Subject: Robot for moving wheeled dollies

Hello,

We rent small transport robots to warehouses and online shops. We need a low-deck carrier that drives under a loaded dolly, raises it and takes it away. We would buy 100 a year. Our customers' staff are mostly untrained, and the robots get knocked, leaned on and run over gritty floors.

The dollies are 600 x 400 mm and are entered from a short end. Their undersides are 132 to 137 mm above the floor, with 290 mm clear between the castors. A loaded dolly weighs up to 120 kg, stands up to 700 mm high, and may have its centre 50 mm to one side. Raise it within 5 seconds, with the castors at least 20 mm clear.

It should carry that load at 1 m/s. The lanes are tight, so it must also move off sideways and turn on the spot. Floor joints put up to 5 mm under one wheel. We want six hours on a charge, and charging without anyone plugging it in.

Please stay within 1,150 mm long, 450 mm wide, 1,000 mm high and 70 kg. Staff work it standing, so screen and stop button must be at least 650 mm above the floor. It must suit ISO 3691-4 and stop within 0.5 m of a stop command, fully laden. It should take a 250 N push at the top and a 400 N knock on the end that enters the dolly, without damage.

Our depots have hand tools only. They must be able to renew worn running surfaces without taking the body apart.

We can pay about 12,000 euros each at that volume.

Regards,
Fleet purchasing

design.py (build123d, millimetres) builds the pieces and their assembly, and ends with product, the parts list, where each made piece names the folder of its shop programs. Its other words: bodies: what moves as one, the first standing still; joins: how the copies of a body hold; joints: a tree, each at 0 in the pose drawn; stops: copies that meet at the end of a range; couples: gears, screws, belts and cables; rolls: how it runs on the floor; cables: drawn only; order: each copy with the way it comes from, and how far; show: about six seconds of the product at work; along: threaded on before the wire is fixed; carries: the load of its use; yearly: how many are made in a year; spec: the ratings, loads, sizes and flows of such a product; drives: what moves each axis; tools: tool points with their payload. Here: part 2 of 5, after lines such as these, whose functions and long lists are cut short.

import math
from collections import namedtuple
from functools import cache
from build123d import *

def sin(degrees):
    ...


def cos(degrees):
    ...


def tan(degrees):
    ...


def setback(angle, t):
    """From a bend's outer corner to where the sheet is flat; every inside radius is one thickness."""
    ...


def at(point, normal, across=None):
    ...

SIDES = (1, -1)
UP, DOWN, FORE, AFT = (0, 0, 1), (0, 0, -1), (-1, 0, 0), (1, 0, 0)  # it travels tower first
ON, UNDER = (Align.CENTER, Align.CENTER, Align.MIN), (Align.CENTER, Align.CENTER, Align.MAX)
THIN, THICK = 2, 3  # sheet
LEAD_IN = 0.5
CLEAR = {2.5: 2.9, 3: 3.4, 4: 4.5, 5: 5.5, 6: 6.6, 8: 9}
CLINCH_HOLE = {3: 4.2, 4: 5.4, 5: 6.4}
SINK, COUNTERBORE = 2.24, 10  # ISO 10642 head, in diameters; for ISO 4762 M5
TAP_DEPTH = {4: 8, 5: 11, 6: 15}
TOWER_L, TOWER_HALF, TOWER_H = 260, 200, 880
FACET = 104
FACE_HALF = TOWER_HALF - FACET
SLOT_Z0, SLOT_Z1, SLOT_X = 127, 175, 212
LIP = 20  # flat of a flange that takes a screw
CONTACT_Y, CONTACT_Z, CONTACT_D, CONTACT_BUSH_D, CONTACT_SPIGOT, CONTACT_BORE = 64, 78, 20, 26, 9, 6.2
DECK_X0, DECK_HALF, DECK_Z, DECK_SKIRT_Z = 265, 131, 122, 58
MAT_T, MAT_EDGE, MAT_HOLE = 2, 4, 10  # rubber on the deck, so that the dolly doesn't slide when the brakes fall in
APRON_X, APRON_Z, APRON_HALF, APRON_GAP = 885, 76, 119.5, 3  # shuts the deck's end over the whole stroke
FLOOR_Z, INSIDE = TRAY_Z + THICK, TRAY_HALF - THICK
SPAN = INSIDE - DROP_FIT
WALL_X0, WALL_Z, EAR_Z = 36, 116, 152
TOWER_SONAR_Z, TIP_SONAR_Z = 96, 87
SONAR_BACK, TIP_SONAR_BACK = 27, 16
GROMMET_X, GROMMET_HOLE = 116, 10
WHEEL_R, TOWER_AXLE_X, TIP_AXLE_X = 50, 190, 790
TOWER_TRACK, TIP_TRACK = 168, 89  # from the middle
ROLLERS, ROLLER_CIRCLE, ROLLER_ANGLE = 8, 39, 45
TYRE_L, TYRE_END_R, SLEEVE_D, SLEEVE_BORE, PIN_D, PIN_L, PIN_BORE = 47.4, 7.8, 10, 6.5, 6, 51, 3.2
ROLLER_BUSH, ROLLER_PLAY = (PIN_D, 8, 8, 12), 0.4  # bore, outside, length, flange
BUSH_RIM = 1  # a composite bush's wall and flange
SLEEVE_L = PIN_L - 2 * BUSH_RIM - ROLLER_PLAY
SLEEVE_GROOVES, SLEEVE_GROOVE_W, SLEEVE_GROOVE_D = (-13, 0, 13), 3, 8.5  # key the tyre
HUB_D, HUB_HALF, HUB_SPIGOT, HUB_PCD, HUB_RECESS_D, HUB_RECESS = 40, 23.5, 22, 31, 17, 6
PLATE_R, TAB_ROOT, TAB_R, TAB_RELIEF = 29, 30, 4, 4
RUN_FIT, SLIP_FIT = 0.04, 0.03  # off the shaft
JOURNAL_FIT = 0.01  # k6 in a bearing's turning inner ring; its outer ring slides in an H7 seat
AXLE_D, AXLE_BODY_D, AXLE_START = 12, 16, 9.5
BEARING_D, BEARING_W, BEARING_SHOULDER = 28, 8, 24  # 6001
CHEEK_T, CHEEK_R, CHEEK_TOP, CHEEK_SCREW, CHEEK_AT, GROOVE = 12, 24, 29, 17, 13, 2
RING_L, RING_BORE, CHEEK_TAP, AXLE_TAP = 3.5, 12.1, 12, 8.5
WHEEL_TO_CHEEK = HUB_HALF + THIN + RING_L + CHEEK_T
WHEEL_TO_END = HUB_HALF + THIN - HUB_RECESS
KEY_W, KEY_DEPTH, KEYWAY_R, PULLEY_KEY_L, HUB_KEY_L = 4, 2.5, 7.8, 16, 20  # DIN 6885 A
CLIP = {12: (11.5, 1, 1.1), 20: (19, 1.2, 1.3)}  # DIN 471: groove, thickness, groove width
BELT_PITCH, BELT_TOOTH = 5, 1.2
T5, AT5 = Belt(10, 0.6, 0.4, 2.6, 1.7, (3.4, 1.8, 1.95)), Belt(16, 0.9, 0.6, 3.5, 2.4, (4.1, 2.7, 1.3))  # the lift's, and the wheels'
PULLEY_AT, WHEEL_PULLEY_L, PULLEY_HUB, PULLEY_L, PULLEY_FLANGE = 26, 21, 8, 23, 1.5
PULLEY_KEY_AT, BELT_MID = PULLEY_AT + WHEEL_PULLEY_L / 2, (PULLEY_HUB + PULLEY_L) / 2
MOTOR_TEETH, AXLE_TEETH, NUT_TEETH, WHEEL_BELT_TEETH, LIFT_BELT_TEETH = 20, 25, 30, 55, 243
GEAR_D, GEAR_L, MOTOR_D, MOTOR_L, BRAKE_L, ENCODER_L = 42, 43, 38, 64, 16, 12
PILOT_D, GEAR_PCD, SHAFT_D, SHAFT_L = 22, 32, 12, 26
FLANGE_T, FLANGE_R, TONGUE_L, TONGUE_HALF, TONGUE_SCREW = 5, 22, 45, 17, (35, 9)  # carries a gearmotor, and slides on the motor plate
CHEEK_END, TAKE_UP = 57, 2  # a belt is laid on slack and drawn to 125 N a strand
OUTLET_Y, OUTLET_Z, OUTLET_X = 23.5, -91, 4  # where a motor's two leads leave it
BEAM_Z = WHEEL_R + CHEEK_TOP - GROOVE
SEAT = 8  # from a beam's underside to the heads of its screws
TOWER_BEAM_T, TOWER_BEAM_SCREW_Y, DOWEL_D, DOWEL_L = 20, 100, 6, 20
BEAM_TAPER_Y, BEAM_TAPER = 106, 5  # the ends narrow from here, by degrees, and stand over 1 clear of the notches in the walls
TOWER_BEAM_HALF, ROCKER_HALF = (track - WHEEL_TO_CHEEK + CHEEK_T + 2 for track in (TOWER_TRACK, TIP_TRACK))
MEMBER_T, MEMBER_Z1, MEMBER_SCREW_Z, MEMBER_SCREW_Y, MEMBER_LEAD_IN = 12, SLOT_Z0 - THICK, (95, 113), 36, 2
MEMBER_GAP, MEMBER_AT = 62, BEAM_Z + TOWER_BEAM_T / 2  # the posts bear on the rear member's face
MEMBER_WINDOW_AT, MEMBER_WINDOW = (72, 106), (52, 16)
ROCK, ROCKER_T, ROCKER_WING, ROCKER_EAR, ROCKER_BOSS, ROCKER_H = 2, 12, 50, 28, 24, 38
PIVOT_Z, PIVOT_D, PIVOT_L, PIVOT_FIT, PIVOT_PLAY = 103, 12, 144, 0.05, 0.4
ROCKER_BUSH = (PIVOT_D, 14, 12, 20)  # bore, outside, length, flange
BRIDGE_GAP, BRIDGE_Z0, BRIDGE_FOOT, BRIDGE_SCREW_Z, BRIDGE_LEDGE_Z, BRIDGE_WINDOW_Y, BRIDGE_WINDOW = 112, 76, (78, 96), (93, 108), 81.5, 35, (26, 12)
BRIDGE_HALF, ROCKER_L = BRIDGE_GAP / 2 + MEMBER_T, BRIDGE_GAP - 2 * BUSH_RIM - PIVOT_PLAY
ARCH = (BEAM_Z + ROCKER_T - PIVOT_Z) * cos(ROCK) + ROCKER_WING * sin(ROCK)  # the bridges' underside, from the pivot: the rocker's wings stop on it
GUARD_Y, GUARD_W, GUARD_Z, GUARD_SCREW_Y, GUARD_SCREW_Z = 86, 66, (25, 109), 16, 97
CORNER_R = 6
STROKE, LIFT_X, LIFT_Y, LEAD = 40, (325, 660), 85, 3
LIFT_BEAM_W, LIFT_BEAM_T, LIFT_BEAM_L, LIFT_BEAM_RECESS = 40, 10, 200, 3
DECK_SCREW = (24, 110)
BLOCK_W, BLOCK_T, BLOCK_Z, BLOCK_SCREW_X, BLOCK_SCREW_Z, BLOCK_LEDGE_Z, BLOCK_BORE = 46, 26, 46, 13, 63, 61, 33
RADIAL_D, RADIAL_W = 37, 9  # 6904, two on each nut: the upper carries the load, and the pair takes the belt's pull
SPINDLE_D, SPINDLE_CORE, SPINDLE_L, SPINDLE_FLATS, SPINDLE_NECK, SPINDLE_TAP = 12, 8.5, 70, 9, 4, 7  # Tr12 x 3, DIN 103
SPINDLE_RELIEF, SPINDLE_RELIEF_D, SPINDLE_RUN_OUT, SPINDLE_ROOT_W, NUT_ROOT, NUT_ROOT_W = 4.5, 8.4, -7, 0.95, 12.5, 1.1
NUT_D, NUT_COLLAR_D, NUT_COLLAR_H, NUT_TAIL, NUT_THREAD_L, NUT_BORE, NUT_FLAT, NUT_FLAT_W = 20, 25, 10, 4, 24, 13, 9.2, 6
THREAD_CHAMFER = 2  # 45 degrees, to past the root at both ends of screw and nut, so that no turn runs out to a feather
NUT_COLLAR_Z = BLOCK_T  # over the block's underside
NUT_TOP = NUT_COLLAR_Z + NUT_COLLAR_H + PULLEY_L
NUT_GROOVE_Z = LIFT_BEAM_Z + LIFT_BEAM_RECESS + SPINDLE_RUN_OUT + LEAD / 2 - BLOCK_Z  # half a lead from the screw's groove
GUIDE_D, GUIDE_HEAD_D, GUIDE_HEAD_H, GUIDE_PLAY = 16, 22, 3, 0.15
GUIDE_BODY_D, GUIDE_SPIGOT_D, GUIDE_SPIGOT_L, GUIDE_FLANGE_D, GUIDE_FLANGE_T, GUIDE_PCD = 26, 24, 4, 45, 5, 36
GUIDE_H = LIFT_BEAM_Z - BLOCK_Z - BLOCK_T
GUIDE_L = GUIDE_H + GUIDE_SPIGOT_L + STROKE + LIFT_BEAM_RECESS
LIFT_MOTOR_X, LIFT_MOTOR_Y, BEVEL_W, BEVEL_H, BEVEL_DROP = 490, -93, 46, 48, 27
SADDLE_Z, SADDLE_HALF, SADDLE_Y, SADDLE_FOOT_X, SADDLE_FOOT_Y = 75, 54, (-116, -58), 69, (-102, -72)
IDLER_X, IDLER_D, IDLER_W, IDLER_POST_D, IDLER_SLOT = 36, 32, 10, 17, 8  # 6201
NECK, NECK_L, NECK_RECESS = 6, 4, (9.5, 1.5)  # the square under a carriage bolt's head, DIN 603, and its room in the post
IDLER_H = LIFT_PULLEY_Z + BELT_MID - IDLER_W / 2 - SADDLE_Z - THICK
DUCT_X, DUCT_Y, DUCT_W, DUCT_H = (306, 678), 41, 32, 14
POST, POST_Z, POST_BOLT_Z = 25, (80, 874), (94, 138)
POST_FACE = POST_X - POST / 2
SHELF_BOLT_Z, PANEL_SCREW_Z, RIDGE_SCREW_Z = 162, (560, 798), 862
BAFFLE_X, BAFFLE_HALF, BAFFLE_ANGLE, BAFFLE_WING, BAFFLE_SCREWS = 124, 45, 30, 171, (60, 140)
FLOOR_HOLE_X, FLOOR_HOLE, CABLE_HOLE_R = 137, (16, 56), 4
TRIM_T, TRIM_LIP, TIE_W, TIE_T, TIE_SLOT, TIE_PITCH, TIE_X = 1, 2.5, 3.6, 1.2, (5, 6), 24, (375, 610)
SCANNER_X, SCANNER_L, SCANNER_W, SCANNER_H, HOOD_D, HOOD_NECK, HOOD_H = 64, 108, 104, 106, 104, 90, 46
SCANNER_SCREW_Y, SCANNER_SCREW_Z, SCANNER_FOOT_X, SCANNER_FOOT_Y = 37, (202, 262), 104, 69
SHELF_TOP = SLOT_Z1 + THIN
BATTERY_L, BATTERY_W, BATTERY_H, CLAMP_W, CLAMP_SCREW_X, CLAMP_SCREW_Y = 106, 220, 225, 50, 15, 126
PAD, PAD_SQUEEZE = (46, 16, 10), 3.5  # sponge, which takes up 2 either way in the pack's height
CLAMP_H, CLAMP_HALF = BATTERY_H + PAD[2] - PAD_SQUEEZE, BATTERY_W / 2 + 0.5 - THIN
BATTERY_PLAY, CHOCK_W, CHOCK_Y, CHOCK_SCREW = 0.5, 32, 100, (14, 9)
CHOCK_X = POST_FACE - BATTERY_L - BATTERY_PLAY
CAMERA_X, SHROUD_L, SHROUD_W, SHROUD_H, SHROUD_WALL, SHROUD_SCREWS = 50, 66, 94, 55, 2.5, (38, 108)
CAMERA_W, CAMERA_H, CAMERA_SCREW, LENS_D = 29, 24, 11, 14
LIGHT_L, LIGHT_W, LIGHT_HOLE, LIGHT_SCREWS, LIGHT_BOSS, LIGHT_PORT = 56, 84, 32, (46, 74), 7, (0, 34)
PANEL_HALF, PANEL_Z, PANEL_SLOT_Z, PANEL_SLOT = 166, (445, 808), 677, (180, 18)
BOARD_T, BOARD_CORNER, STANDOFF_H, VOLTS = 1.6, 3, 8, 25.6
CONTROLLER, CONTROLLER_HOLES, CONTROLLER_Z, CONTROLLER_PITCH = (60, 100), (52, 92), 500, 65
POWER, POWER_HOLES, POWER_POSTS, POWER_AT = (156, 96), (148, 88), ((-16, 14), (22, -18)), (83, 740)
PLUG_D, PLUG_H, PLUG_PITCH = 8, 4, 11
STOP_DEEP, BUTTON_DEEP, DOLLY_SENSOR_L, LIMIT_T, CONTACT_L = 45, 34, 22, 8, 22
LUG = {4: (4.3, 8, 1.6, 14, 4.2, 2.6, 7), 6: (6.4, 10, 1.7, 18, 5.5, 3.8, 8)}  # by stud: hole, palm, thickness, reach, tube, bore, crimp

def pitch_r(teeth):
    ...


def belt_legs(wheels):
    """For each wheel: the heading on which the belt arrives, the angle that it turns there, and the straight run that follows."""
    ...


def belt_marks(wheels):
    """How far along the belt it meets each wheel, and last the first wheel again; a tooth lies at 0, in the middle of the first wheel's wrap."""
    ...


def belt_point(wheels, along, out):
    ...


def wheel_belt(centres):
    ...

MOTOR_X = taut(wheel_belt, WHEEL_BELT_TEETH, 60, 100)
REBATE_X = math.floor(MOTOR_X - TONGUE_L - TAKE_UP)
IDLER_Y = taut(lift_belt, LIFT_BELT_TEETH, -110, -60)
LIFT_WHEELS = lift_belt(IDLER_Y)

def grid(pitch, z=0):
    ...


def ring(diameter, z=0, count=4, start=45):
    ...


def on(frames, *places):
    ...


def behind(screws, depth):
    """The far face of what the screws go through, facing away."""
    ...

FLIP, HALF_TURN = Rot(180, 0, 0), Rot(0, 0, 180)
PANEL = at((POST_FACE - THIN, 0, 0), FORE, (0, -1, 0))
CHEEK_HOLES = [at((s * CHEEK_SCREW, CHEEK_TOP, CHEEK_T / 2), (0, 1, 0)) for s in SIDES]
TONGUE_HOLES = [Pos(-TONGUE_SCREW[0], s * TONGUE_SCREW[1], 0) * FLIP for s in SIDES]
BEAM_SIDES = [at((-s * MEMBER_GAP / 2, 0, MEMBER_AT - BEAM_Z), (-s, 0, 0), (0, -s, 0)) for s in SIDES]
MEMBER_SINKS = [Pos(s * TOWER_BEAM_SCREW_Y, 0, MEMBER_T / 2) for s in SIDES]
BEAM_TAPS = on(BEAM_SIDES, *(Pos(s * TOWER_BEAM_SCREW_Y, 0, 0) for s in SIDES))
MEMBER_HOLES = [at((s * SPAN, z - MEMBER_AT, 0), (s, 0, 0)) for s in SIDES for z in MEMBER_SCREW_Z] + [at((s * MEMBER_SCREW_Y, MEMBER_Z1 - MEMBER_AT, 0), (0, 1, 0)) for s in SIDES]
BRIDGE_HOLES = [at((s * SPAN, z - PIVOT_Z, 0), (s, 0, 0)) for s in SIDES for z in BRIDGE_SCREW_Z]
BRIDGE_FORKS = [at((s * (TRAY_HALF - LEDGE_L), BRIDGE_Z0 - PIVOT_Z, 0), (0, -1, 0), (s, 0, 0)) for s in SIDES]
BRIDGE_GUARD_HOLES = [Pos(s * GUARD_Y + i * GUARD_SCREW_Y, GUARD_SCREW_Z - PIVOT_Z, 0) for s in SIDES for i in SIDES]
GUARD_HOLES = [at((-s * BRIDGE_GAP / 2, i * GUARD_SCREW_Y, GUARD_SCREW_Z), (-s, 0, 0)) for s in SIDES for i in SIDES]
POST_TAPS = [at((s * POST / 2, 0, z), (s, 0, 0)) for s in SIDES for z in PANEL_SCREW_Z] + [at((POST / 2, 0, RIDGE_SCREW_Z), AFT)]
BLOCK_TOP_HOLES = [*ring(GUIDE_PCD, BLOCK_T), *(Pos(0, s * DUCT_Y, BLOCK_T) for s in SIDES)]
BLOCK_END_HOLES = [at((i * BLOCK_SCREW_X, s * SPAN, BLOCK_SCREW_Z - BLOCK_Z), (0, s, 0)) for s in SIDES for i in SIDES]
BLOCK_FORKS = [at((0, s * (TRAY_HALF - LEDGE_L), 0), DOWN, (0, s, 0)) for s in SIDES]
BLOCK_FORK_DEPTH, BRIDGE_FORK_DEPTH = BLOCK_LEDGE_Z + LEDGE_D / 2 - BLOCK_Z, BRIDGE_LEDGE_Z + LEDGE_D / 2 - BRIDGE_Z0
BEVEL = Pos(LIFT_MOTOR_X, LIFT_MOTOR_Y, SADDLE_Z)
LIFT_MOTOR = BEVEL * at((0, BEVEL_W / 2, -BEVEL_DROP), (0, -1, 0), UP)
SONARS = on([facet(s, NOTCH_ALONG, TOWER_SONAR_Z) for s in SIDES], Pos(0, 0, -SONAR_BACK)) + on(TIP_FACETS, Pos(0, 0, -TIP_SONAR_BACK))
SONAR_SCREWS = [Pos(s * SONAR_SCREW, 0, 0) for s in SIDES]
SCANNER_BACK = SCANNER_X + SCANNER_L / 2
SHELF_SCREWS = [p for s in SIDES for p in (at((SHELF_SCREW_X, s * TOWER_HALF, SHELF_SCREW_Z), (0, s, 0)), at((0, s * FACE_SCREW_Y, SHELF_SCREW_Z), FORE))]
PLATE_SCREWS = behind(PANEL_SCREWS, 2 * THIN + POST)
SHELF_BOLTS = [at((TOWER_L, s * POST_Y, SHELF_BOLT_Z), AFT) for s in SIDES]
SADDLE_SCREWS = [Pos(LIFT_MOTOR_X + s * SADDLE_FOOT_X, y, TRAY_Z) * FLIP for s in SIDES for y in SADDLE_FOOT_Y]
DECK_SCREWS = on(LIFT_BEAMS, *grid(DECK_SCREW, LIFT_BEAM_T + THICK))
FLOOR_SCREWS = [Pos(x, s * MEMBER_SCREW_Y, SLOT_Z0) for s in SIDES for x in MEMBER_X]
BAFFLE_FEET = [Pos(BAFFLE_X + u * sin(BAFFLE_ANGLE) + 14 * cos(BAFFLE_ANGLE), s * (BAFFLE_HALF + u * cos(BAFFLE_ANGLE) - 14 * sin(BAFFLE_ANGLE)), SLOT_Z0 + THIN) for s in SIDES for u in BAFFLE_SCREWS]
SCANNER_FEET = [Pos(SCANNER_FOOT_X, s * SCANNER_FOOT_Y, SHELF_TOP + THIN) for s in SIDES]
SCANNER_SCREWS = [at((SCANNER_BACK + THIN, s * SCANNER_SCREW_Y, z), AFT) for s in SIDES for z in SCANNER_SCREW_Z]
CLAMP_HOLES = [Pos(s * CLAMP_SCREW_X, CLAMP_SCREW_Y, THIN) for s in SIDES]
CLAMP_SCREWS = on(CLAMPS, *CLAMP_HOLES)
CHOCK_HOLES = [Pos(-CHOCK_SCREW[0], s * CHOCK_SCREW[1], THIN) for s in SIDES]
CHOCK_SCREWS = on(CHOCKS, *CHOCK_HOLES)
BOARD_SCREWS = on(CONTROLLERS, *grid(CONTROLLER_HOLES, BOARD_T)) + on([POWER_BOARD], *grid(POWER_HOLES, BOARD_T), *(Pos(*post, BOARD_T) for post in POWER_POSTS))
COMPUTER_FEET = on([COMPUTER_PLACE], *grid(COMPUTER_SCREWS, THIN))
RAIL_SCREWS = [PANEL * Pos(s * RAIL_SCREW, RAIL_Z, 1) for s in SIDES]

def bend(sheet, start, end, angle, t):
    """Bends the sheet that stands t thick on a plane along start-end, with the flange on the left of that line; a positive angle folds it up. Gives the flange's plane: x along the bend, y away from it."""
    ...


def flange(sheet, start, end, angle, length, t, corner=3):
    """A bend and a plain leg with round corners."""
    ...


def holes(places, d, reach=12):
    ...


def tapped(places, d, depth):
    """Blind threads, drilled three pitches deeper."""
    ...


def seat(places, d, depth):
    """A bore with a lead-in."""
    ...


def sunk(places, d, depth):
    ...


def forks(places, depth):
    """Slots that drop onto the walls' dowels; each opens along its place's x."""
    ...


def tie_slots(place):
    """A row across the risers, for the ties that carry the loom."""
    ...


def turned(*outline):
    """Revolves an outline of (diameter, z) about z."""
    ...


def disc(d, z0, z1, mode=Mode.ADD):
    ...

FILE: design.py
# ---------------------------------------------------------------- Inside the tower
@cache
def make_tower_floor():
    """The slot's lower face; its two tabs hold the corner sensors."""
    tab, front, half = 17, THIN + 1, TOWER_HALF - THIN - 1
    hinge = SONARS[0] * Pos(0, 0, -2 * THICK)
    a, b = ((hinge * Pos(s * tab, 0, 0)).position for s in (-1, 1))
    with BuildPart() as plate:
        floor = Plane.XY.offset(MEMBER_Z1)
        with BuildSketch(floor):
            Polygon((front, 0), (POST_FACE - 0.5, 0), (POST_FACE - 0.5, half), (FACET + 1, half), (front, FACE_HALF - 1), align=None)
            with Locations(Location((hinge.position.X, hinge.position.Y), 45)):
                Rectangle(2 * (tab + THICK), 2 * SONAR_BACK, align=(Align.CENTER, Align.MIN), mode=Mode.SUBTRACT)
        extrude(amount=THICK)
        flange(floor, (a.X, a.Y), (b.X, b.Y), -90, MEMBER_Z1 - THICK - TOWER_SONAR_Z + 12, THICK)
        mirror(about=Plane.XZ)
        with BuildSketch(floor):  # cables from below
            with Locations((FLOOR_HOLE_X, 0)):
                RectangleRounded(*FLOOR_HOLE, CABLE_HOLE_R)
        extrude(amount=THICK, mode=Mode.SUBTRACT)
        holes(FLOOR_SCREWS, CLEAR[5])
        holes(BAFFLE_FEET, CLINCH_HOLE[4])
        holes(SONARS[:2], PLUG_D + 2, THICK)
        holes(on(SONARS[:2], *SONAR_SCREWS), CLEAR[3], THICK)
    return plate.part


@cache
def make_baffle():
    """Closes the slot behind the scanner and props the shelf."""
    half, z0 = BAFFLE_HALF - setback(BAFFLE_ANGLE, THIN), SLOT_Z0 + 2 * THIN
    with BuildPart() as baffle:
        middle = Plane.YZ.offset(BAFFLE_X)
        with BuildSketch(middle):
            Polygon((0, SLOT_Z0), (half - THIN, SLOT_Z0), (half - THIN, z0), (half, z0), (half, SLOT_Z1), (0, SLOT_Z1), align=None)
        extrude(amount=THIN)
        wing = flange(middle, (half, SLOT_Z1), (half, z0), BAFFLE_ANGLE, BAFFLE_WING, THIN, 0)
        flange(wing, (SLOT_Z1 - z0, BAFFLE_WING), (SLOT_Z1 - z0, 12), 90, LIP - THIN, THIN)
        mirror(about=Plane.XZ)
        holes(BAFFLE_FEET, CLEAR[4])
    return baffle.part


@cache
def make_shelf():
    """The slot's upper face; it carries the scanner, and the battery, which slides out sideways behind the short side flanges."""
    front, rear, fold, gap = 3 * THIN, POST_FACE - 2 * THIN, TOWER_HALF - 3 * THIN, HOOD_NECK / 2 + 3
    with BuildPart() as shelf:
        level = Plane.XY.offset(SLOT_Z1)
        with BuildSketch(level):
            Polygon((front, 0), (rear, 0), (rear, fold), (FACET - THIN, fold), (front, FACE_HALF + THIN), align=None)
            SlotCenterToCenter(2 * SCANNER_X, 2 * gap, mode=Mode.SUBTRACT)
        extrude(amount=THIN)
        flange(level, (FACET + 4, fold), (CHOCK_X, fold), 90, LIP, THIN)
        flange(level, (front, SCANNER_W / 2 + 6), (front, FACE_HALF - 6), 90, LIP, THIN)
        mirror(about=Plane.XZ)
        flange(level, (rear, INSIDE), (rear, -INSIDE), -90, LIP, THIN)
        tie_slots(PANEL * Pos(0, SHELF_BOLT_Z, 0))
        holes(SHELF_SCREWS + SCANNER_FEET + CHOCK_SCREWS, CLINCH_HOLE[4])
        holes(behind(SHELF_BOLTS, THIN + POST) + CLAMP_SCREWS, CLINCH_HOLE[5])
    return shelf.part


@cache
def make_scanner_bracket():
    half, z0, z1 = SCANNER_FOOT_Y + 12, SHELF_TOP + 2 * THIN, SCANNER_SCREW_Z[1] + 12
    with BuildPart() as bracket:
        back = Plane.YZ.offset(SCANNER_BACK)
        with BuildSketch(back):
            Polygon((0, z0), (half, z0), (half, z0 + LIP), (SCANNER_SCREW_Y + 12, z1), (0, z1), align=None)
        extrude(amount=THIN)
        flange(back, (half, z0), (SCANNER_FOOT_Y - 12, z0), -90, LIP, THIN)
        mirror(about=Plane.XZ)
        holes(SCANNER_SCREWS, CLEAR[5])
        holes(SCANNER_FEET, CLEAR[4])
    return bracket.part


@cache
def make_battery_clamp():
    """A Z that squeezes a sponge pad on the battery by a third; the origin lies under the battery's middle."""
    with BuildPart() as clamp:
        top = Plane.XY.offset(CLAMP_H)
        with BuildSketch(top) as lip:
            with Locations((0, CLAMP_HALF)):
                Rectangle(CLAMP_W, LIP, align=(Align.CENTER, Align.MAX))
            fillet(lip.vertices().group_by(Axis.Y)[0], 3)
        extrude(amount=THIN)
        leg = flange(top, (-CLAMP_W / 2, CLAMP_HALF), (CLAMP_W / 2, CLAMP_HALF), -90, CLAMP_H - 3 * THIN, THIN, 0)
        flange(leg, (0, CLAMP_H - 3 * THIN), (CLAMP_W, CLAMP_H - 3 * THIN), 90, LIP, THIN)
        holes(CLAMP_HOLES, CLEAR[5])
    return clamp.part


@cache
def make_battery_chock():
    """An angle that stops the battery toward the scanner; the posts stop it the other way."""
    with BuildPart() as chock:
        with BuildSketch() as foot:
            with Locations((-2 * THIN, 0)):
                Rectangle(LIP - THIN, CHOCK_W, align=(Align.MAX, Align.CENTER))
            fillet(foot.vertices().group_by(Axis.X)[0], 3)
        extrude(amount=THIN)
        flange(Plane.XY, (-2 * THIN, CHOCK_W / 2), (-2 * THIN, -CHOCK_W / 2), 90, LIP - THIN, THIN)
        holes(CHOCK_HOLES, CLEAR[4])
    return chock.part


@cache
def make_electronics_plate():
    with BuildPart() as plate:
        with BuildSketch(Plane(PANEL)):
            with Locations((0, sum(PANEL_Z) / 2)):
                RectangleRounded(2 * PANEL_HALF, PANEL_Z[1] - PANEL_Z[0], CORNER_R)
            with Locations((0, PANEL_SLOT_Z)):  # the sensor leads come through here
                RectangleRounded(*PANEL_SLOT, CABLE_HOLE_R, mode=Mode.SUBTRACT)
        extrude(amount=-THIN)
        tie_slots(PANEL * Pos(0, PANEL_SCREW_Z[0], 0))
        holes(PLATE_SCREWS, CLEAR[5])
        holes(BOARD_SCREWS, CLINCH_HOLE[3])
        holes(COMPUTER_FEET + RAIL_SCREWS, CLINCH_HOLE[4])
    return plate.part


@cache
def make_post():
    """Square bar; heights are those over the floor."""
    with BuildPart() as post:
        with BuildSketch(Plane.XY.offset(POST_Z[0])):
            Rectangle(POST, POST)
        extrude(amount=POST_Z[1] - POST_Z[0])
        holes([at((0, 0, z), (0, 1, 0)) for z in POST_BOLT_Z], CLEAR[8], POST)
        holes([at((0, 0, SHELF_BOLT_Z), AFT)], CLEAR[5], POST)
        tapped(POST_TAPS, 5, TAP_DEPTH[5])
    return post.part


@cache
def make_shroud():
    """Keeps daylight off the patch of floor that the camera reads."""
    ceiling = SHROUD_H - SHROUD_WALL
    with BuildPart() as shroud:
        with BuildSketch():
            RectangleRounded(SHROUD_L, SHROUD_W, 4)
        extrude(amount=SHROUD_H)
        with BuildSketch():
            RectangleRounded(SHROUD_SCREWS[0] + 14, SHROUD_SCREWS[1] + 12, 5)
        extrude(amount=THICK)
        with BuildSketch():
            RectangleRounded(SHROUD_L - 2 * SHROUD_WALL, SHROUD_W - 2 * SHROUD_WALL, 4 - SHROUD_WALL)
        extrude(amount=ceiling, mode=Mode.SUBTRACT)
        with Locations(*grid(LIGHT_SCREWS, ceiling)):
            Cylinder(3.5, LIGHT_BOSS, align=UNDER)
        holes(grid(LIGHT_SCREWS, ceiling - LIGHT_BOSS), 2.3, LIGHT_BOSS + 1.5)
        holes(grid(SHROUD_SCREWS), CLEAR[4])
        holes([Pos(0, 0, ceiling)], LENS_D + 0.5)
        holes([Pos(s * CAMERA_SCREW, 0, ceiling) for s in SIDES], CLEAR[3])
        holes([Pos(LIGHT_PORT[0], -LIGHT_PORT[1], ceiling)], 12)
    return shroud.part


@cache
def make_contact():
    with BuildPart() as contact:
        turned((0, THIN), (CONTACT_D - 2, THIN), (CONTACT_D, 1), (CONTACT_D, 0), (6, 0), (6, 0.8 - CONTACT_L), (4.4, -CONTACT_L), (0, -CONTACT_L))
    return contact.part


@cache
def make_contact_bush():
    with BuildPart() as bush:
        turned((CONTACT_BORE, 0), (CONTACT_BUSH_D, 0), (CONTACT_BUSH_D, -THIN), (CONTACT_SPIGOT, -THIN), (CONTACT_SPIGOT, 0.2 - THIN - THICK), (CONTACT_BORE, 0.2 - THIN - THICK))
    return bush.part


def bare_board(size, screws, posts=(), hole=0):
    with BuildPart() as board:
        with BuildSketch():
            RectangleRounded(*size, BOARD_CORNER)
            if hole:
                Circle(hole / 2, mode=Mode.SUBTRACT)
        extrude(amount=BOARD_T)
        holes([*grid(screws), *posts], 3.2)
    return board.part


@cache
def make_controller_board():
    return bare_board(CONTROLLER, CONTROLLER_HOLES)


@cache
def make_power_board():
    return bare_board(POWER, POWER_HOLES, POWER_POSTS)


@cache
def make_light_board():
    return bare_board((LIGHT_L, LIGHT_W), LIGHT_SCREWS, hole=LIGHT_HOLE)


# ---------------------------------------------------------------- Mecanum wheels
@cache
def make_roller_tyre():
    """Polyurethane of 55 Shore D, bonded to the sleeve: 460 N press it in by 0.4. The barrel's arc keeps the wheel's outline round."""
    with BuildPart() as tyre:
        with BuildSketch(Plane.XZ):
            with BuildLine():
                ThreePointArc((TYRE_END_R, -TYRE_L / 2), (WHEEL_R - ROLLER_CIRCLE, 0), (TYRE_END_R, TYRE_L / 2))
                Polyline((TYRE_END_R, TYRE_L / 2), (0, TYRE_L / 2), (0, -TYRE_L / 2), (TYRE_END_R, -TYRE_L / 2))
            make_face()
        revolve(axis=Axis.Z)
        disc(SLEEVE_GROOVE_D, -TYRE_L, TYRE_L, Mode.SUBTRACT)
        add(make_roller_sleeve(), mode=Mode.SUBTRACT)
    return tyre.part


@cache
def make_roller_sleeve():
    end = SLEEVE_L / 2
    grooves = [p for z in SLEEVE_GROOVES for p in ((SLEEVE_D, z - SLEEVE_GROOVE_W / 2), (SLEEVE_GROOVE_D, z - SLEEVE_GROOVE_W / 2), (SLEEVE_GROOVE_D, z + SLEEVE_GROOVE_W / 2), (SLEEVE_D, z + SLEEVE_GROOVE_W / 2))]
    with BuildPart() as sleeve:
        turned((0, -end), (SLEEVE_D, -end), *grooves, (SLEEVE_D, end), (0, end))
        holes([Pos()], SLEEVE_BORE, end)
        seat([Pos(0, 0, end), FLIP * Pos(0, 0, end)], ROLLER_BUSH[1], ROLLER_BUSH[2])
    return sleeve.part


@cache
def make_roller_pin():
    """A ground tube; its chamfers spring the two tabs apart, and a through bolt draws them onto its ends."""
    d, end = PIN_D - RUN_FIT, PIN_L / 2
    with BuildPart() as pin:
        turned((PIN_BORE, -end), (d - 0.6, -end), (d, 0.3 - end), (d, end - 0.3), (d - 0.6, end), (PIN_BORE, end))
    return pin.part


@cache
def make_right_wheel_plate():
    """Each tab stands square to a roller's pin; a full round joins it to the next arm."""
    to_hole = HUB_HALF / sin(ROLLER_ANGLE) - PIN_L / 2
    inner = setback(ROLLER_ANGLE, THIN) / 2
    fold, rim, root = (PIN_L / 2 - to_hole) * cos(ROLLER_ANGLE) - inner, ROLLER_CIRCLE + TAB_R, ROLLER_CIRCLE - TAB_ROOT
    with BuildPart() as arm:
        with BuildSketch():
            Polygon((PLATE_R - 6, -9), (rim, 0), (rim, fold), (PLATE_R - 6, fold), align=None)
        extrude(amount=THIN)
        with BuildSketch(bend(Plane.XY, (TAB_ROOT, fold), (rim, fold), -ROLLER_ANGLE, THIN)) as tab:
            Rectangle(rim - TAB_ROOT, to_hole - inner + TAB_R, align=Align.MIN)
            fillet(tab.vertices().group_by(Axis.Y)[-1], TAB_R)
            with Locations((root, to_hole - inner)):
                Circle(PIN_BORE / 2, mode=Mode.SUBTRACT)
        extrude(amount=THIN)
    with BuildPart() as plate:
        disc(2 * PLATE_R, 0, THIN)
        with PolarLocations(0, ROLLERS):
            add(arm.part)
        holes(on(ring(0, 0, ROLLERS, 0), Pos(TAB_ROOT - TAB_RELIEF, fold)), 2 * TAB_RELIEF)
        holes([Pos()], HUB_SPIGOT + 0.3)
        holes(ring(HUB_PCD), CLEAR[4])
    return plate.part


@cache
def make_left_wheel_plate():
    with BuildPart() as plate:
        add(mirror(make_right_wheel_plate(), Plane.XZ, mode=Mode.PRIVATE))
    return plate.part


@cache
def make_hub():
    end, c = HUB_HALF + THIN, LEAD_IN
    half = [(HUB_SPIGOT - 2 * c, end), (HUB_SPIGOT, end - c), (HUB_SPIGOT, HUB_HALF), (HUB_D - 2 * c, HUB_HALF), (HUB_D, HUB_HALF - c)]
    with BuildPart() as hub:
        turned((0, end), *half, *[(d, -z) for d, z in half[::-1]], (0, -end))
        seat([FLIP * Pos(0, 0, end)], AXLE_D, 2 * end)
        seat([Pos(0, 0, end)], HUB_RECESS_D, HUB_RECESS)
        Box(KEYWAY_R, KEY_W, 2 * end, align=(Align.MIN, Align.CENTER, Align.CENTER), mode=Mode.SUBTRACT)
        tapped(on([Pos(), FLIP], *ring(HUB_PCD, HUB_HALF)), 4, TAP_DEPTH[4])
    return hub.part


@cache
def make_wheel_ring():
    with BuildPart() as spacer:
        disc(AXLE_BODY_D + 1, 0, RING_L)
        holes([Pos()], RING_BORE)
    return spacer.part


# ---------------------------------------------------------------- Wheel drives
def axle(track):
    """z is measured from the middle of the robot."""
    (groove, _, width), c = CLIP[AXLE_D], LEAD_IN
    pulley, bearing, end = PULLEY_AT + WHEEL_PULLEY_L, track - WHEEL_TO_CHEEK + CHEEK_T - BEARING_W, track + WHEEL_TO_END - 0.5
    d, wheel_d = AXLE_D + JOURNAL_FIT, AXLE_D - SLIP_FIT
    with BuildPart() as shaft:
        turned((0, AXLE_START), (d - 2 * c, AXLE_START), (d, AXLE_START + c), (d, CHEEK_AT - width), (groove, CHEEK_AT - width), (groove, CHEEK_AT), (d, CHEEK_AT),
               (d, pulley), (AXLE_BODY_D, pulley), (AXLE_BODY_D, bearing), (d, bearing), (d, bearing + BEARING_W + 1), (wheel_d, bearing + BEARING_W + 2),
               (wheel_d, end - c), (wheel_d - 2 * c, end), (0, end))
        with BuildSketch(Plane.YZ.offset(AXLE_D / 2 - KEY_DEPTH)):
            for z, length in ((PULLEY_KEY_AT, PULLEY_KEY_L), (track, HUB_KEY_L)):
                with Locations((0, z)):
                    SlotOverall(length, KEY_W, rotation=90)
        extrude(amount=KEY_W, mode=Mode.SUBTRACT)
        tapped([Pos(0, 0, end)], 5, AXLE_TAP)
    return shaft.part


@cache
def make_long_axle():
    return axle(TOWER_TRACK)


@cache
def make_short_axle():
    return axle(TIP_TRACK)


@cache
def make_motor_plate():
    """The motor flange slides in the rebate, on two screws in slots."""
    knee = (CHEEK_R + 8, CHEEK_R - 1)
    with BuildPart() as plate:
        with BuildSketch() as outline:
            Polygon((-CHEEK_R, -CHEEK_R), (CHEEK_R, -CHEEK_R), (CHEEK_END, -TONGUE_HALF), (CHEEK_END, TONGUE_HALF), knee, (CHEEK_R, CHEEK_TOP), (-CHEEK_R, CHEEK_TOP), align=None)
            fillet(outline.vertices().sort_by_distance(knee)[0], 12)
            fillet(outline.vertices().sort_by_distance((-CHEEK_R, -CHEEK_R, 0))[0], 4)
            with Locations(*[(MOTOR_X - TONGUE_SCREW[0], s * TONGUE_SCREW[1]) for s in SIDES]):
                SlotCenterToCenter(2 * TAKE_UP, CLEAR[5], mode=Mode.SUBTRACT)
        extrude(amount=CHEEK_T)
        with Locations((REBATE_X, 0, CHEEK_T)):
            Box(CHEEK_END, 2 * CHEEK_TOP, FLANGE_T, align=(Align.MIN, Align.CENTER, Align.MAX), mode=Mode.SUBTRACT)
        seat([FLIP], BEARING_D, BEARING_W)
        holes([Pos()], BEARING_SHOULDER)
        tapped(CHEEK_HOLES, 5, CHEEK_TAP)
    return plate.part


@cache
def make_motor_flange():
    """z = 0 is the gearhead's face. Off its two screws, the gearmotor drops out of its belt."""
    with BuildPart() as plate:
        with BuildSketch() as outline:
            Rectangle(TONGUE_L, 2 * TONGUE_HALF, align=(Align.MAX, Align.CENTER))
            fillet(outline.vertices().group_by(Axis.X)[0], 3)
            Circle(FLANGE_R)
            Circle((PILOT_D + 0.1) / 2, mode=Mode.SUBTRACT)
        extrude(amount=FLANGE_T)
        sunk(ring(GEAR_PCD, FLANGE_T), 4, FLANGE_T)
        holes(TONGUE_HOLES, 5)
    return plate.part


@cache
def make_bearing_plate():
    with BuildPart() as plate:
        with BuildSketch():
            Circle(CHEEK_R)
            Rectangle(2 * CHEEK_R, CHEEK_TOP, align=(Align.CENTER, Align.MIN))
        extrude(amount=CHEEK_T)
        seat([Pos(0, 0, CHEEK_T)], BEARING_D, BEARING_W)
        holes([Pos()], BEARING_SHOULDER)
        tapped(CHEEK_HOLES, 5, CHEEK_TAP)
    return plate.part


def cheek_rows(track):
    return [s * (y + CHEEK_T / 2) for s in SIDES for y in (CHEEK_AT, track - WHEEL_TO_CHEEK)]


def cheek_screws(track, height):
    return [(s * CHEEK_SCREW, y, height) for s in SIDES for y in cheek_rows(track)]


def cheek_seats(track, height, half):
    """Grooves that locate the four plates of an axle, and their counterbored screw holes. The outer two are open: a bearing plate draws off outward."""
    with Locations(*[(0, y, 0) for y in cheek_rows(track)]):
        Box(4 * BRIDGE_HALF, CHEEK_T + 0.1, GROOVE, align=ON, mode=Mode.SUBTRACT)
    with GridLocations(0, 2 * half, 1, 2):
        Box(4 * BRIDGE_HALF, CHEEK_T, GROOVE, align=ON, mode=Mode.SUBTRACT)
    with Locations(*cheek_screws(track, height)):
        CounterBoreHole(CLEAR[5] / 2, COUNTERBORE / 2, height - SEAT)


@cache
def make_tower_beam():
    """Its ends rest on the walls' shoulders; the cross members' screws set its place along x."""
    side, end = MEMBER_GAP / 2, MEMBER_GAP / 2 - (TOWER_BEAM_HALF - BEAM_TAPER_Y) * tan(BEAM_TAPER)
    half = [(side, BEAM_TAPER_Y), (end, TOWER_BEAM_HALF), (-end, TOWER_BEAM_HALF), (-side, BEAM_TAPER_Y)]
    with BuildPart() as beam:
        with BuildSketch():
            Polygon(*half, *[(-x, -y) for x, y in half], align=None)
        extrude(amount=TOWER_BEAM_T)
        cheek_seats(TOWER_TRACK, TOWER_BEAM_T, TOWER_BEAM_HALF)
        holes(BEAM_SIDES, DOWEL_D, DOWEL_L / 2 + 1)
        tapped(BEAM_TAPS, 6, TAP_DEPTH[6])
    return beam.part


@cache
def make_cross_member():
    """x lies across the robot and y is the height over the dowel; +z faces away from the tower beam."""
    z0, z1 = BEAM_Z - MEMBER_AT, MEMBER_Z1 - MEMBER_AT
    with BuildPart() as member:
        with BuildSketch() as outline:
            with Locations((0, (z0 + z1) / 2)):
                Rectangle(2 * SPAN, z1 - z0)
            chamfer(outline.vertices().group_by(Axis.Y)[0], MEMBER_LEAD_IN)
            with Locations(*[(s * MEMBER_WINDOW_AT[0], MEMBER_WINDOW_AT[1] - MEMBER_AT) for s in SIDES]):
                SlotOverall(*MEMBER_WINDOW, mode=Mode.SUBTRACT)
        extrude(amount=MEMBER_T / 2, both=True)
        seat([FLIP * Pos(0, 0, MEMBER_T / 2)], DOWEL_D, MEMBER_T)
        sunk(MEMBER_SINKS, 6, MEMBER_T)
        tapped(MEMBER_HOLES, 5, TAP_DEPTH[5])
    return member.part


@cache
def make_rocker():
    """Carries both tip drives; its wings lie under the two bridges."""
    knee = ROCKER_EAR + ROCKER_HALF - ROCKER_WING
    half = [(BRIDGE_HALF, ROCKER_WING), (knee, ROCKER_WING), (ROCKER_EAR, ROCKER_HALF), (-ROCKER_EAR, ROCKER_HALF), (-knee, ROCKER_WING), (-BRIDGE_HALF, ROCKER_WING)]
    with BuildPart() as rocker:
        with BuildSketch() as outline:
            Polygon(*half, *[(-x, -y) for x, y in half], align=None)
            fillet([v for v in outline.vertices() if abs(abs(v.X) - knee) < 0.1], 2 * CORNER_R)
        extrude(amount=ROCKER_T)
        Box(ROCKER_L, ROCKER_BOSS, ROCKER_H, align=ON)
        cheek_seats(TIP_TRACK, ROCKER_T, ROCKER_HALF)
        seat([at((s * ROCKER_L / 2, 0, PIVOT_Z - BEAM_Z), (s, 0, 0)) for s in SIDES], ROCKER_BUSH[1], ROCKER_L / 2)
    return rocker.part

@cache
def make_tip_bridge():
    """One each side of the rocker; x lies across the robot and y is the height over the pivot."""
    z0, z1 = BRIDGE_Z0 - PIVOT_Z, WALL_Z - PIVOT_Z
    half = [(BRIDGE_FOOT[0], ARCH), (BRIDGE_FOOT[1], z0), (SPAN - MEMBER_LEAD_IN, z0), (SPAN, z0 + MEMBER_LEAD_IN), (SPAN, z1)]
    with BuildPart() as bridge:
        with BuildSketch() as outline:
            Polygon(*half, *[(-x, y) for x, y in half[::-1]], align=None)
            fillet(outline.vertices().group_by(Axis.Y)[2], 2 * CORNER_R)
            with GridLocations(2 * BRIDGE_WINDOW_Y, 0, 2, 1):  # for the rear motor's leads
                SlotOverall(*BRIDGE_WINDOW, mode=Mode.SUBTRACT)
        extrude(amount=MEMBER_T / 2, both=True)
        seat([Pos(0, 0, MEMBER_T / 2), FLIP * Pos(0, 0, MEMBER_T / 2)], PIVOT_D, MEMBER_T)
        holes(BRIDGE_GUARD_HOLES, CLEAR[4])
        forks(BRIDGE_FORKS, BRIDGE_FORK_DEPTH)
        tapped(BRIDGE_HOLES, 5, TAP_DEPTH[5])
    return bridge.part


@cache
def make_wheel_guard():
    """Stands over a tip wheel down to the tray's floor, keeps its grit from the lift, and spaces the two bridges."""
    half = BRIDGE_GAP / 2 - 2 * THIN
    with BuildPart() as guard:
        top = Plane.XY.offset(GUARD_Z[1] - THIN)
        with BuildSketch(top):
            Rectangle(2 * half, GUARD_W)
        extrude(amount=THIN)
        for s in SIDES:
            flange(top, (s * half, s * GUARD_W / 2), (s * half, -s * GUARD_W / 2), -90, GUARD_Z[1] - GUARD_Z[0] - 2 * THIN, THIN)
        holes(GUARD_HOLES, CLINCH_HOLE[4])
    return guard.part


@cache
def make_pivot_pin():
    (groove, _, width), d, grip, end = CLIP[PIVOT_D], PIVOT_D - PIVOT_FIT, BRIDGE_HALF, PIVOT_L / 2
    half = [(0, end), (d - 2, end), (d, end - 1), (d, grip + width), (groove, grip + width), (groove, grip), (d, grip)]
    with BuildPart() as pin:
        turned(*half, *[(size, -z) for size, z in half[::-1]])
    return pin.part


# ---------------------------------------------------------------- Lift
@cache
def make_lift_block():
    with BuildPart() as block:
        Box(BLOCK_W, 2 * SPAN, BLOCK_T, align=ON)
        chamfer(block.edges().filter_by(Axis.X).group_by(Axis.Z)[0], 2 * LEAD_IN)
        forks(BLOCK_FORKS, BLOCK_FORK_DEPTH)
        seat(on([Pos(0, s * LIFT_Y, 0) for s in SIDES], FLIP, Pos(0, 0, BLOCK_T)), RADIAL_D, RADIAL_W)
        holes([Pos(0, s * LIFT_Y, 0) for s in SIDES], BLOCK_BORE, BLOCK_T)
        seat([Pos(0, 0, BLOCK_T)], GUIDE_SPIGOT_D, BLOCK_T)
        tapped(BLOCK_TOP_HOLES, 4, TAP_DEPTH[4] + 1)
        tapped(BLOCK_END_HOLES, 5, TAP_DEPTH[5])
    return block.part


@cache
def make_lift_beam():
    with BuildPart() as beam:
        with BuildSketch():
            RectangleRounded(LIFT_BEAM_W, LIFT_BEAM_L, CORNER_R)
        extrude(amount=LIFT_BEAM_T)
        with GridLocations(0, 2 * LIFT_Y, 1, 2):  # the lift screws' flats lie in these
            Box(LIFT_BEAM_W, SPINDLE_FLATS + 0.1, LIFT_BEAM_RECESS, align=ON, mode=Mode.SUBTRACT)
        seat([FLIP], GUIDE_D, LIFT_BEAM_RECESS)
        sunk([Pos(0, y, LIFT_BEAM_T) for y in (-LIFT_Y, 0, LIFT_Y)], 5, LIFT_BEAM_T)
        holes(grid(DECK_SCREW), 4)
    return beam.part


def trapezoid_thread(root, width, open_to, z0, z1):
    """Cuts a right-hand groove with 30 degree flanks, that wide at the root; it passes +x at z0 and at each lead from there."""
    flare = width / 2 + abs(open_to - root) / 2 * tan(15)
    with BuildSketch(Plane.XZ) as section:
        Polygon((root / 2, -width / 2), (open_to / 2, -flare), (open_to / 2, flare), (root / 2, width / 2), align=None)
    turn = Solid.sweep(section.sketch.face(), Wire([Edge.make_helix(LEAD, LEAD, root / 2)]), is_frenet=True)
    for k in range(math.ceil((z1 - z0) / LEAD)):
        add(Pos(0, 0, z0 + k * LEAD) * turn, mode=Mode.SUBTRACT, clean=False)


@cache
def make_lift_screw():
    """Tr12 x 3, blackened and greased; z = 0 is the end that bears on the beam."""
    relief, step = -SPINDLE_NECK - SPINDLE_RELIEF, (SPINDLE_D - SPINDLE_RELIEF_D) / 2
    with BuildPart() as screw:
        turned((0, 0), (SPINDLE_D - 1, 0), (SPINDLE_D, -LEAD_IN), (SPINDLE_D, -SPINDLE_NECK), (SPINDLE_RELIEF_D, -SPINDLE_NECK), (SPINDLE_RELIEF_D, relief), (SPINDLE_D, relief - step),
               (SPINDLE_D, THREAD_CHAMFER - SPINDLE_L), (SPINDLE_D - 2 * THREAD_CHAMFER, -SPINDLE_L), (0, -SPINDLE_L))
        trapezoid_thread(SPINDLE_CORE, SPINDLE_ROOT_W, SPINDLE_D + 0.6, SPINDLE_RUN_OUT - LEAD * math.ceil(SPINDLE_L / LEAD), SPINDLE_RUN_OUT)
        with Locations(*[(0, s * (SPINDLE_FLATS + SPINDLE_D) / 2, 0) for s in SIDES]):
            Box(SPINDLE_D, SPINDLE_D, SPINDLE_NECK, align=UNDER, mode=Mode.SUBTRACT)
        tapped([Pos()], 5, SPINDLE_TAP)
    return screw.part


@cache
def make_lift_nut():
    """z = 0 is the lift block's underside; the thread lies at the top."""
    (groove, _, width), c, d, collar = CLIP[NUT_D], LEAD_IN, NUT_D + JOURNAL_FIT, NUT_COLLAR_Z + NUT_COLLAR_H
    with BuildPart() as nut:
        turned((NUT_BORE, -NUT_TAIL), (d - 2 * c, -NUT_TAIL), (d, c - NUT_TAIL), (d, -width), (groove, -width), (groove, 0), (d, 0), (d, NUT_COLLAR_Z),
               (NUT_COLLAR_D, NUT_COLLAR_Z), (NUT_COLLAR_D, collar), (NUT_D - SLIP_FIT, collar), (NUT_D - SLIP_FIT, NUT_TOP - c), (NUT_D - 2 * c, NUT_TOP),
               (NUT_BORE, NUT_TOP), (SPINDLE_D - LEAD, NUT_TOP - THREAD_CHAMFER), (SPINDLE_D - LEAD, NUT_TOP - NUT_THREAD_L + THREAD_CHAMFER), (NUT_BORE, NUT_TOP - NUT_THREAD_L))
        trapezoid_thread(NUT_ROOT, NUT_ROOT_W, SPINDLE_D - LEAD - 0.6, NUT_GROOVE_Z - NUT_THREAD_L - 2 * LEAD, NUT_TOP + LEAD)
        with Locations((NUT_FLAT, 0, collar + PULLEY_HUB / 2)):  # for the pulley's set screw
            Box(NUT_D, NUT_D, NUT_FLAT_W, align=(Align.MIN, Align.CENTER, Align.CENTER), mode=Mode.SUBTRACT)
    return nut.part


@cache
def make_guide_post():
    """Its head meets the sleeve at the top of the stroke."""
    d, c = GUIDE_D - GUIDE_PLAY, LEAD_IN
    with BuildPart() as post:
        turned((0, 0), (d - 2 * c, 0), (d, -c), (d, -GUIDE_L), (GUIDE_HEAD_D, -GUIDE_L), (GUIDE_HEAD_D, -GUIDE_L - GUIDE_HEAD_H), (0, -GUIDE_L - GUIDE_HEAD_H))
        tapped([Pos()], 5, SPINDLE_TAP)
    return post.part


@cache
def make_guide_sleeve():
    """The lift beam lands on its top."""
    spigot = GUIDE_SPIGOT_D - 0.1
    with BuildPart() as sleeve:
        turned((0, -GUIDE_SPIGOT_L), (spigot - 1, -GUIDE_SPIGOT_L), (spigot, LEAD_IN - GUIDE_SPIGOT_L), (spigot, 0), (GUIDE_FLANGE_D, 0), (GUIDE_FLANGE_D, GUIDE_FLANGE_T),
               (GUIDE_BODY_D, GUIDE_FLANGE_T), (GUIDE_BODY_D, GUIDE_H), (0, GUIDE_H))
        seat([Pos(0, 0, GUIDE_H), Pos(0, 0, -GUIDE_SPIGOT_L) * FLIP], GUIDE_D, GUIDE_H)
        holes(ring(GUIDE_PCD), CLEAR[4])
    return sleeve.part


@cache
def make_lift_saddle():
    """Carries the lift motor and, in slots, the idlers that tension its belt: their bolts cannot turn there, and the nuts are on top."""
    width, half, leg = SADDLE_Y[1] - SADDLE_Y[0], SADDLE_HALF - 2 * THICK, SADDLE_Z - FLOOR_Z - 3 * THICK
    with BuildPart() as saddle:
        top = Plane((LIFT_MOTOR_X, SADDLE_Y[0], SADDLE_Z))
        with BuildSketch(top):
            Rectangle(2 * half, width, align=(Align.CENTER, Align.MIN))
            with Locations(*[(s * IDLER_X, IDLER_Y - SADDLE_Y[0]) for s in SIDES]):
                SlotCenterToCenter(IDLER_SLOT, CLEAR[6], rotation=90, mode=Mode.SUBTRACT)
        extrude(amount=THICK)
        for start, end in (((half, width), (half, 0)), ((-half, 0), (-half, width))):
            flange(flange(top, start, end, -90, leg, THICK, 0), (0, leg), (width, leg), 90, LIP, THICK)
        holes([BEVEL], PILOT_D + 0.3)
        holes(on([BEVEL], *ring(GEAR_PCD)), CLEAR[4])
        holes(SADDLE_SCREWS, CLINCH_HOLE[4])
    return saddle.part


@cache
def make_idler_post():
    top = IDLER_H + IDLER_W - 0.2
    with BuildPart() as post:
        turned((0, 0), (IDLER_POST_D, 0), (IDLER_POST_D, IDLER_H), (AXLE_D, IDLER_H), (AXLE_D, top - LEAD_IN), (AXLE_D - 2 * LEAD_IN, top), (0, top))
        holes([Pos()], CLEAR[6], top)
        holes([Pos()], *NECK_RECESS)
    return post.part


@cache
def make_cable_duct():
    half = DUCT_W / 2 - 2 * THIN
    with BuildPart() as duct:
        with BuildSketch():
            with Locations((DUCT_X[0], 0)):
                Rectangle(DUCT_X[1] - DUCT_X[0], 2 * half, align=(Align.MIN, Align.CENTER))
        extrude(amount=THIN)
        flange(Plane.XY, (DUCT_X[0], half), (DUCT_X[1], half), 90, DUCT_H - 2 * THIN, THIN)
        flange(Plane.XY, (DUCT_X[1], -half), (DUCT_X[0], -half), 90, DUCT_H - 2 * THIN, THIN)
        holes([Pos(x, 0, 0) for x in LIFT_X], CLEAR[4])
    return duct.part


# ---------------------------------------------------------------- Standard parts
def socket(z, across, depth):
    with BuildSketch(Plane.XY.offset(z)) as hexagon:
        RegularPolygon(across / 2, 6, major_radius=False)
    extrude(hexagon.sketch, amount=-depth, mode=Mode.SUBTRACT)


@cache
def make_button_screw(d, length):
    """ISO 7380"""
    head, key = 0.55 * d, {2.5: 1.5, 3: 2, 4: 2.5, 5: 3}[d]
    with BuildPart() as screw:
        with BuildSketch(Plane.XZ):
            with BuildLine():
                Polyline((0.4 * d, head), (0, head), (0, -length), (0.38 * d, -length), (d / 2, 0.12 * d - length), (d / 2, 0), (0.95 * d, 0), (0.95 * d, 0.15 * head))
                RadiusArc((0.4 * d, head), (0.95 * d, 0.15 * head), d)
            make_face()
        revolve(axis=Axis.Z)
        socket(head, key, 0.6 * head)
    return screw.part


@cache
def make_cap_screw(d, length):
    """ISO 4762"""
    head, key = {3: (5.5, 2.5), 5: (8.5, 4), 8: (13, 6)}[d]
    with BuildPart() as screw:
        turned((0, d), (head - 0.8, d), (head, 0.9 * d), (head, 0), (d, 0), (d, 0.12 * d - length), (0.76 * d, -length), (0, -length))
        socket(d, key, 0.55 * d)
    return screw.part


@cache
def make_sunk_screw(d, length):
    """ISO 10642"""
    with BuildPart() as screw:
        turned((0, 0), (SINK * d, 0), (d, (1 - SINK) * d / 2), (d, 0.1 * d - length), (0.8 * d, -length), (0, -length))
        socket(0, {4: 2.5, 5: 3, 6: 4}[d], 0.4 * d)
    return screw.part


@cache
def make_carriage_bolt(length):
    """DIN 603, M6"""
    with BuildPart() as bolt:
        with BuildSketch(Plane.XZ):
            with BuildLine():
                Polyline((0, 3.5), (0, -length), (2.4, -length), (3, 0.6 - length), (3, 0), (8, 0), (8, 0.5))
                RadiusArc((0, 3.5), (8, 0.5), 12.2)
            make_face()
        revolve(axis=Axis.Z)
        Box(NECK, NECK, NECK_L, align=UNDER)
    return bolt.part


@cache
def make_dowel(d, length):
    """ISO 2338"""
    with BuildPart() as dowel:
        Cylinder(d / 2, length, align=ON)
        chamfer(dowel.edges().filter_by(GeomType.CIRCLE), d / 10)
    return dowel.part


@cache
def make_tapping_screw():
    with BuildPart() as screw:
        turned((0, 2.2), (4, 2.2), (5.5, 1.3), (5.5, 0), (2.9, 0), (2.9, -7.2), (0.6, -9.5), (0, -9.5))
    return screw.part


@cache
def make_set_screw(d, length):
    """ISO 4026"""
    with BuildPart() as screw:
        turned((0, 0), (d, 0), (d, 0.75 - length), (d - 1.5, -length), (0, -length))
        socket(0, d / 2, d / 2)
    return screw.part


@cache
def make_nut(d, collar=0):
    """ISO 4032; with a collar, ISO 10511"""
    across, height = {3: (5.5, 2.4), 4: (7, 3.2), 6: (10, 5.2), 8: (13, 6.8)}[d]
    with BuildPart() as nut:
        with BuildSketch():
            RegularPolygon(across / 2, 6, major_radius=False)
        extrude(amount=height)
        disc(0.94 * across, 0, height + collar)
        holes([Pos()], d)
    return nut.part


@cache
def make_washer(bore, outside, thickness):
    with BuildPart() as washer:
        turned((bore, 0), (outside, 0), (outside, thickness), (bore, thickness))
    return washer.part


@cache
def make_clinch_nut(d):
    body = {4: 7.9, 5: 8.7}[d]
    with BuildPart() as nut:
        turned((d, -0.9), (CLINCH_HOLE[d], -0.9), (CLINCH_HOLE[d], 0), (body, 0), (body, 2), (d, 2))
    return nut.part


@cache
def make_circlip(d):
    """DIN 471"""
    groove, thickness, _ = CLIP[d]
    with BuildPart() as clip:
        with BuildSketch():
            Circle(groove / 2 + 0.09 * d + 0.7)
            with Locations((groove / 2 + 1.7, 0)):
                RectangleRounded(3.4, 7.5, 1.2)
            Circle(groove / 2, mode=Mode.SUBTRACT)
            Rectangle(d, 1.2, align=(Align.MIN, Align.CENTER), mode=Mode.SUBTRACT)
            with Locations(*[(groove / 2 + 1.7, s * 2.1) for s in SIDES]):
                Circle(0.85, mode=Mode.SUBTRACT)
        extrude(amount=thickness)
    return clip.part


@cache
def make_key(length):
    """DIN 6885 A"""
    with BuildPart() as key:
        with BuildSketch():
            SlotOverall(length, KEY_W)
        extrude(amount=KEY_W)
    return key.part


@cache
def make_bush(bore, outside, length, rim):
    """Steel strip with a PTFE lining, which runs dry; the flange takes the thrust."""
    with BuildPart() as bush:
        turned((bore, BUSH_RIM), (rim, BUSH_RIM), (rim, 0), (outside, 0), (outside, BUSH_RIM - length), (bore, BUSH_RIM - length))
    return bush.part


@cache
def make_grommet():
    with BuildPart() as grommet:
        turned((6.4, 1.5), (12, 1.5), (13, 0), (GROMMET_HOLE, 0), (GROMMET_HOLE, -THICK), (12, -THICK), (GROMMET_HOLE, -THICK - 1.5), (6.4, -THICK - 1.5))
    return grommet.part


@cache
def make_edge_trim(hole, sheet):
    """Lines a cable hole in a sheet that stands on z = 0."""
    with BuildPart() as trim:
        for z, height, grow in ((-TRIM_T, TRIM_T, TRIM_LIP), (0, sheet, 0), (sheet, TRIM_T, TRIM_LIP)):
            with BuildSketch(Plane.XY.offset(z)):
                RectangleRounded(*(size + 2 * grow for size in hole), CABLE_HOLE_R + grow)
                RectangleRounded(*(size - 2 * TRIM_T for size in hole), CABLE_HOLE_R - TRIM_T, mode=Mode.SUBTRACT)
            extrude(amount=height)
    return trim.part


@cache
def make_cable_tie():
    """Drawn round a duct."""
    with BuildPart() as tie:
        with BuildSketch(Plane.YZ):
            RectangleRounded(DUCT_W + 2 * TIE_T, DUCT_H + 2 * TIE_T, TIE_T)
            Rectangle(DUCT_W, DUCT_H, mode=Mode.SUBTRACT)
        extrude(amount=TIE_W / 2, both=True)
        with Locations((0, DUCT_W / 2, 0)):
            Box(6.2, 4.6, 6.4, align=(Align.CENTER, Align.MIN, Align.CENTER))
    return tie.part


@cache
def make_pad():
    with BuildPart() as pad:
        Box(*PAD, align=ON)
    return pad.part


@cache
def make_deck_mat():
    """Its holes leave the deck's screws free."""
    end = APRON_X - 2 * THICK
    with BuildPart() as mat:
        with BuildSketch(Plane.XY.offset(DECK_Z)):
            with Locations(((DECK_X0 + end) / 2, 0)):
                RectangleRounded(end - DECK_X0 - 2 * MAT_EDGE, 2 * (DECK_HALF - 2 * THICK - MAT_EDGE), CORNER_R)
        extrude(amount=MAT_T)
        holes(DECK_SCREWS, MAT_HOLE)
    return mat.part


@cache
def make_lug(d):
    """A tube, pressed flat at the stud; the wire leaves along +x."""
    hole, palm, thickness, reach, tube, bore, crimp = LUG[d]
    with BuildPart() as lug:
        disc(palm, 0, thickness)
        Box(palm / 2 + 0.1, palm, thickness, align=(Align.MIN, Align.CENTER, Align.MIN))
        with BuildSketch(Plane((palm / 2, 0, thickness / 2), (0, 1, 0), AFT)):
            RectangleRounded(palm, thickness, 0.2 * thickness)
        with BuildSketch(Plane((reach - crimp, 0, tube / 2), (0, 1, 0), AFT)):
            RectangleRounded(tube, tube, tube / 2 - 0.02)
        loft()
        with Locations(at((reach, 0, tube / 2), AFT)):
            Cylinder(tube / 2, crimp, align=UNDER)
            Cylinder(bore / 2, crimp, align=UNDER, mode=Mode.SUBTRACT)
        holes([Pos(reach - crimp + 1.3, 0, tube)], 1.6, tube / 2)
        holes([Pos()], hole)
    return lug.part


@cache
def make_pulley(belt, teeth, bore, hub=0, keyed=True, flanged=True):
    """A groove and the set screw lie toward +x; without a hub, the set screw lies in that groove."""
    r, (mouth, floor, depth) = pitch_r(teeth) - belt.land - 0.02, belt.groove
    start, length, screw = (PULLEY_HUB, PULLEY_L, PULLEY_HUB / 2) if hub else (0, WHEEL_PULLEY_L, WHEEL_PULLEY_L / 2)
    with BuildPart() as pulley:
        with BuildSketch(Plane.XY.offset(start)):
            Circle(r)
            with PolarLocations(r, teeth):
                Polygon((0.3, mouth / 2), (-depth, floor / 2), (-depth, -floor / 2), (0.3, -mouth / 2), align=None, mode=Mode.SUBTRACT)
        extrude(amount=length - start)
        if hub:
            disc(hub, 0, start)
        if flanged:
            disc(2 * r + 4, start, start + PULLEY_FLANGE)
            disc(2 * r + 4, length - PULLEY_FLANGE, length)
        holes([Pos()], bore, length)
        holes([at((r, 0, screw), AFT)], 4, r)
        if keyed:
            Box(KEYWAY_R, KEY_W, length, align=(Align.MIN, Align.CENTER, Align.MIN), mode=Mode.SUBTRACT)
    return pulley.part


def toothed_belt(kind, wheels, teeth):
    marks, back = belt_marks(wheels), []
    for wheel, (_, turn, _), a, b in zip(wheels, belt_legs(wheels), marks, marks[1:]):
        p = [(*belt_point(wheels, s, kind.back), 0) for s in (a, a + wheel[2] * turn / 2, a + wheel[2] * turn, b)]
        back += [Edge.make_three_point_arc(*p[:3]), Edge.make_line(*p[2:])]
    tooth = ((-kind.root / 2, 0), (-kind.tip / 2, BELT_TOOTH), (kind.tip / 2, BELT_TOOTH), (kind.root / 2, 0))
    inside = [(*belt_point(wheels, k * BELT_PITCH + along, -kind.land - depth), 0) for k in range(teeth) for along, depth in tooth]
    with BuildPart() as belt:
        extrude(Face(Wire(back), [Wire.make_polygon(inside)]), amount=kind.width, dir=UP)
    return belt.part


@cache
def make_wheel_belt():
    """Nine teeth in mesh carry 460 N; the drive's peak is 250."""
    return toothed_belt(AT5, wheel_belt(MOTOR_X), WHEEL_BELT_TEETH)


@cache
def make_lift_belt():
    return toothed_belt(T5, LIFT_WHEELS, LIFT_BELT_TEETH)


# ---------------------------------------------------------------- Gearmotors
def output_face():
    disc(PILOT_D - 0.04, 0, 2.5)
    holes([Pos()], SHAFT_D + 0.06, 12)
    holes(ring(GEAR_PCD), 4, 8)


@cache
def make_wheel_gearhead():
    with BuildPart() as head:
        disc(GEAR_D, -GEAR_L, 0)
        output_face()
    return head.part


@cache
def make_lift_gearhead():
    """A planetary stage and a bevel stage that turns the output upright."""
    with BuildPart() as head:
        Box(BEVEL_W, BEVEL_W, BEVEL_H, align=UNDER)
        fillet(head.edges().filter_by(Axis.Y), 4)
        with Locations(BEVEL.inverse() * LIFT_MOTOR):
            Cylinder(GEAR_D / 2, GEAR_L, align=UNDER)
        output_face()
    return head.part


@cache
def make_motor():
    with BuildPart() as motor:
        disc(MOTOR_D, -GEAR_L - MOTOR_L, -GEAR_L)
        with Locations((0, 0, OUTLET_Z)):  # terminal box
            Box(4 * OUTLET_X, OUTLET_Y + 4, GEAR_L + MOTOR_L + OUTLET_Z, align=(Align.CENTER, Align.MIN, Align.MAX))
    return motor.part


@cache
def make_brake():
    with BuildPart() as brake:
        disc(MOTOR_D - 1, -GEAR_L - MOTOR_L - BRAKE_L, -GEAR_L - MOTOR_L)
    return brake.part


@cache
def make_encoder():
    front = -GEAR_L - MOTOR_L - BRAKE_L
    with BuildPart() as encoder:
        disc(MOTOR_D - 6, front - ENCODER_L, front)
        chamfer(encoder.edges().sort_by(Axis.Z)[0], 1.5)
    return encoder.part
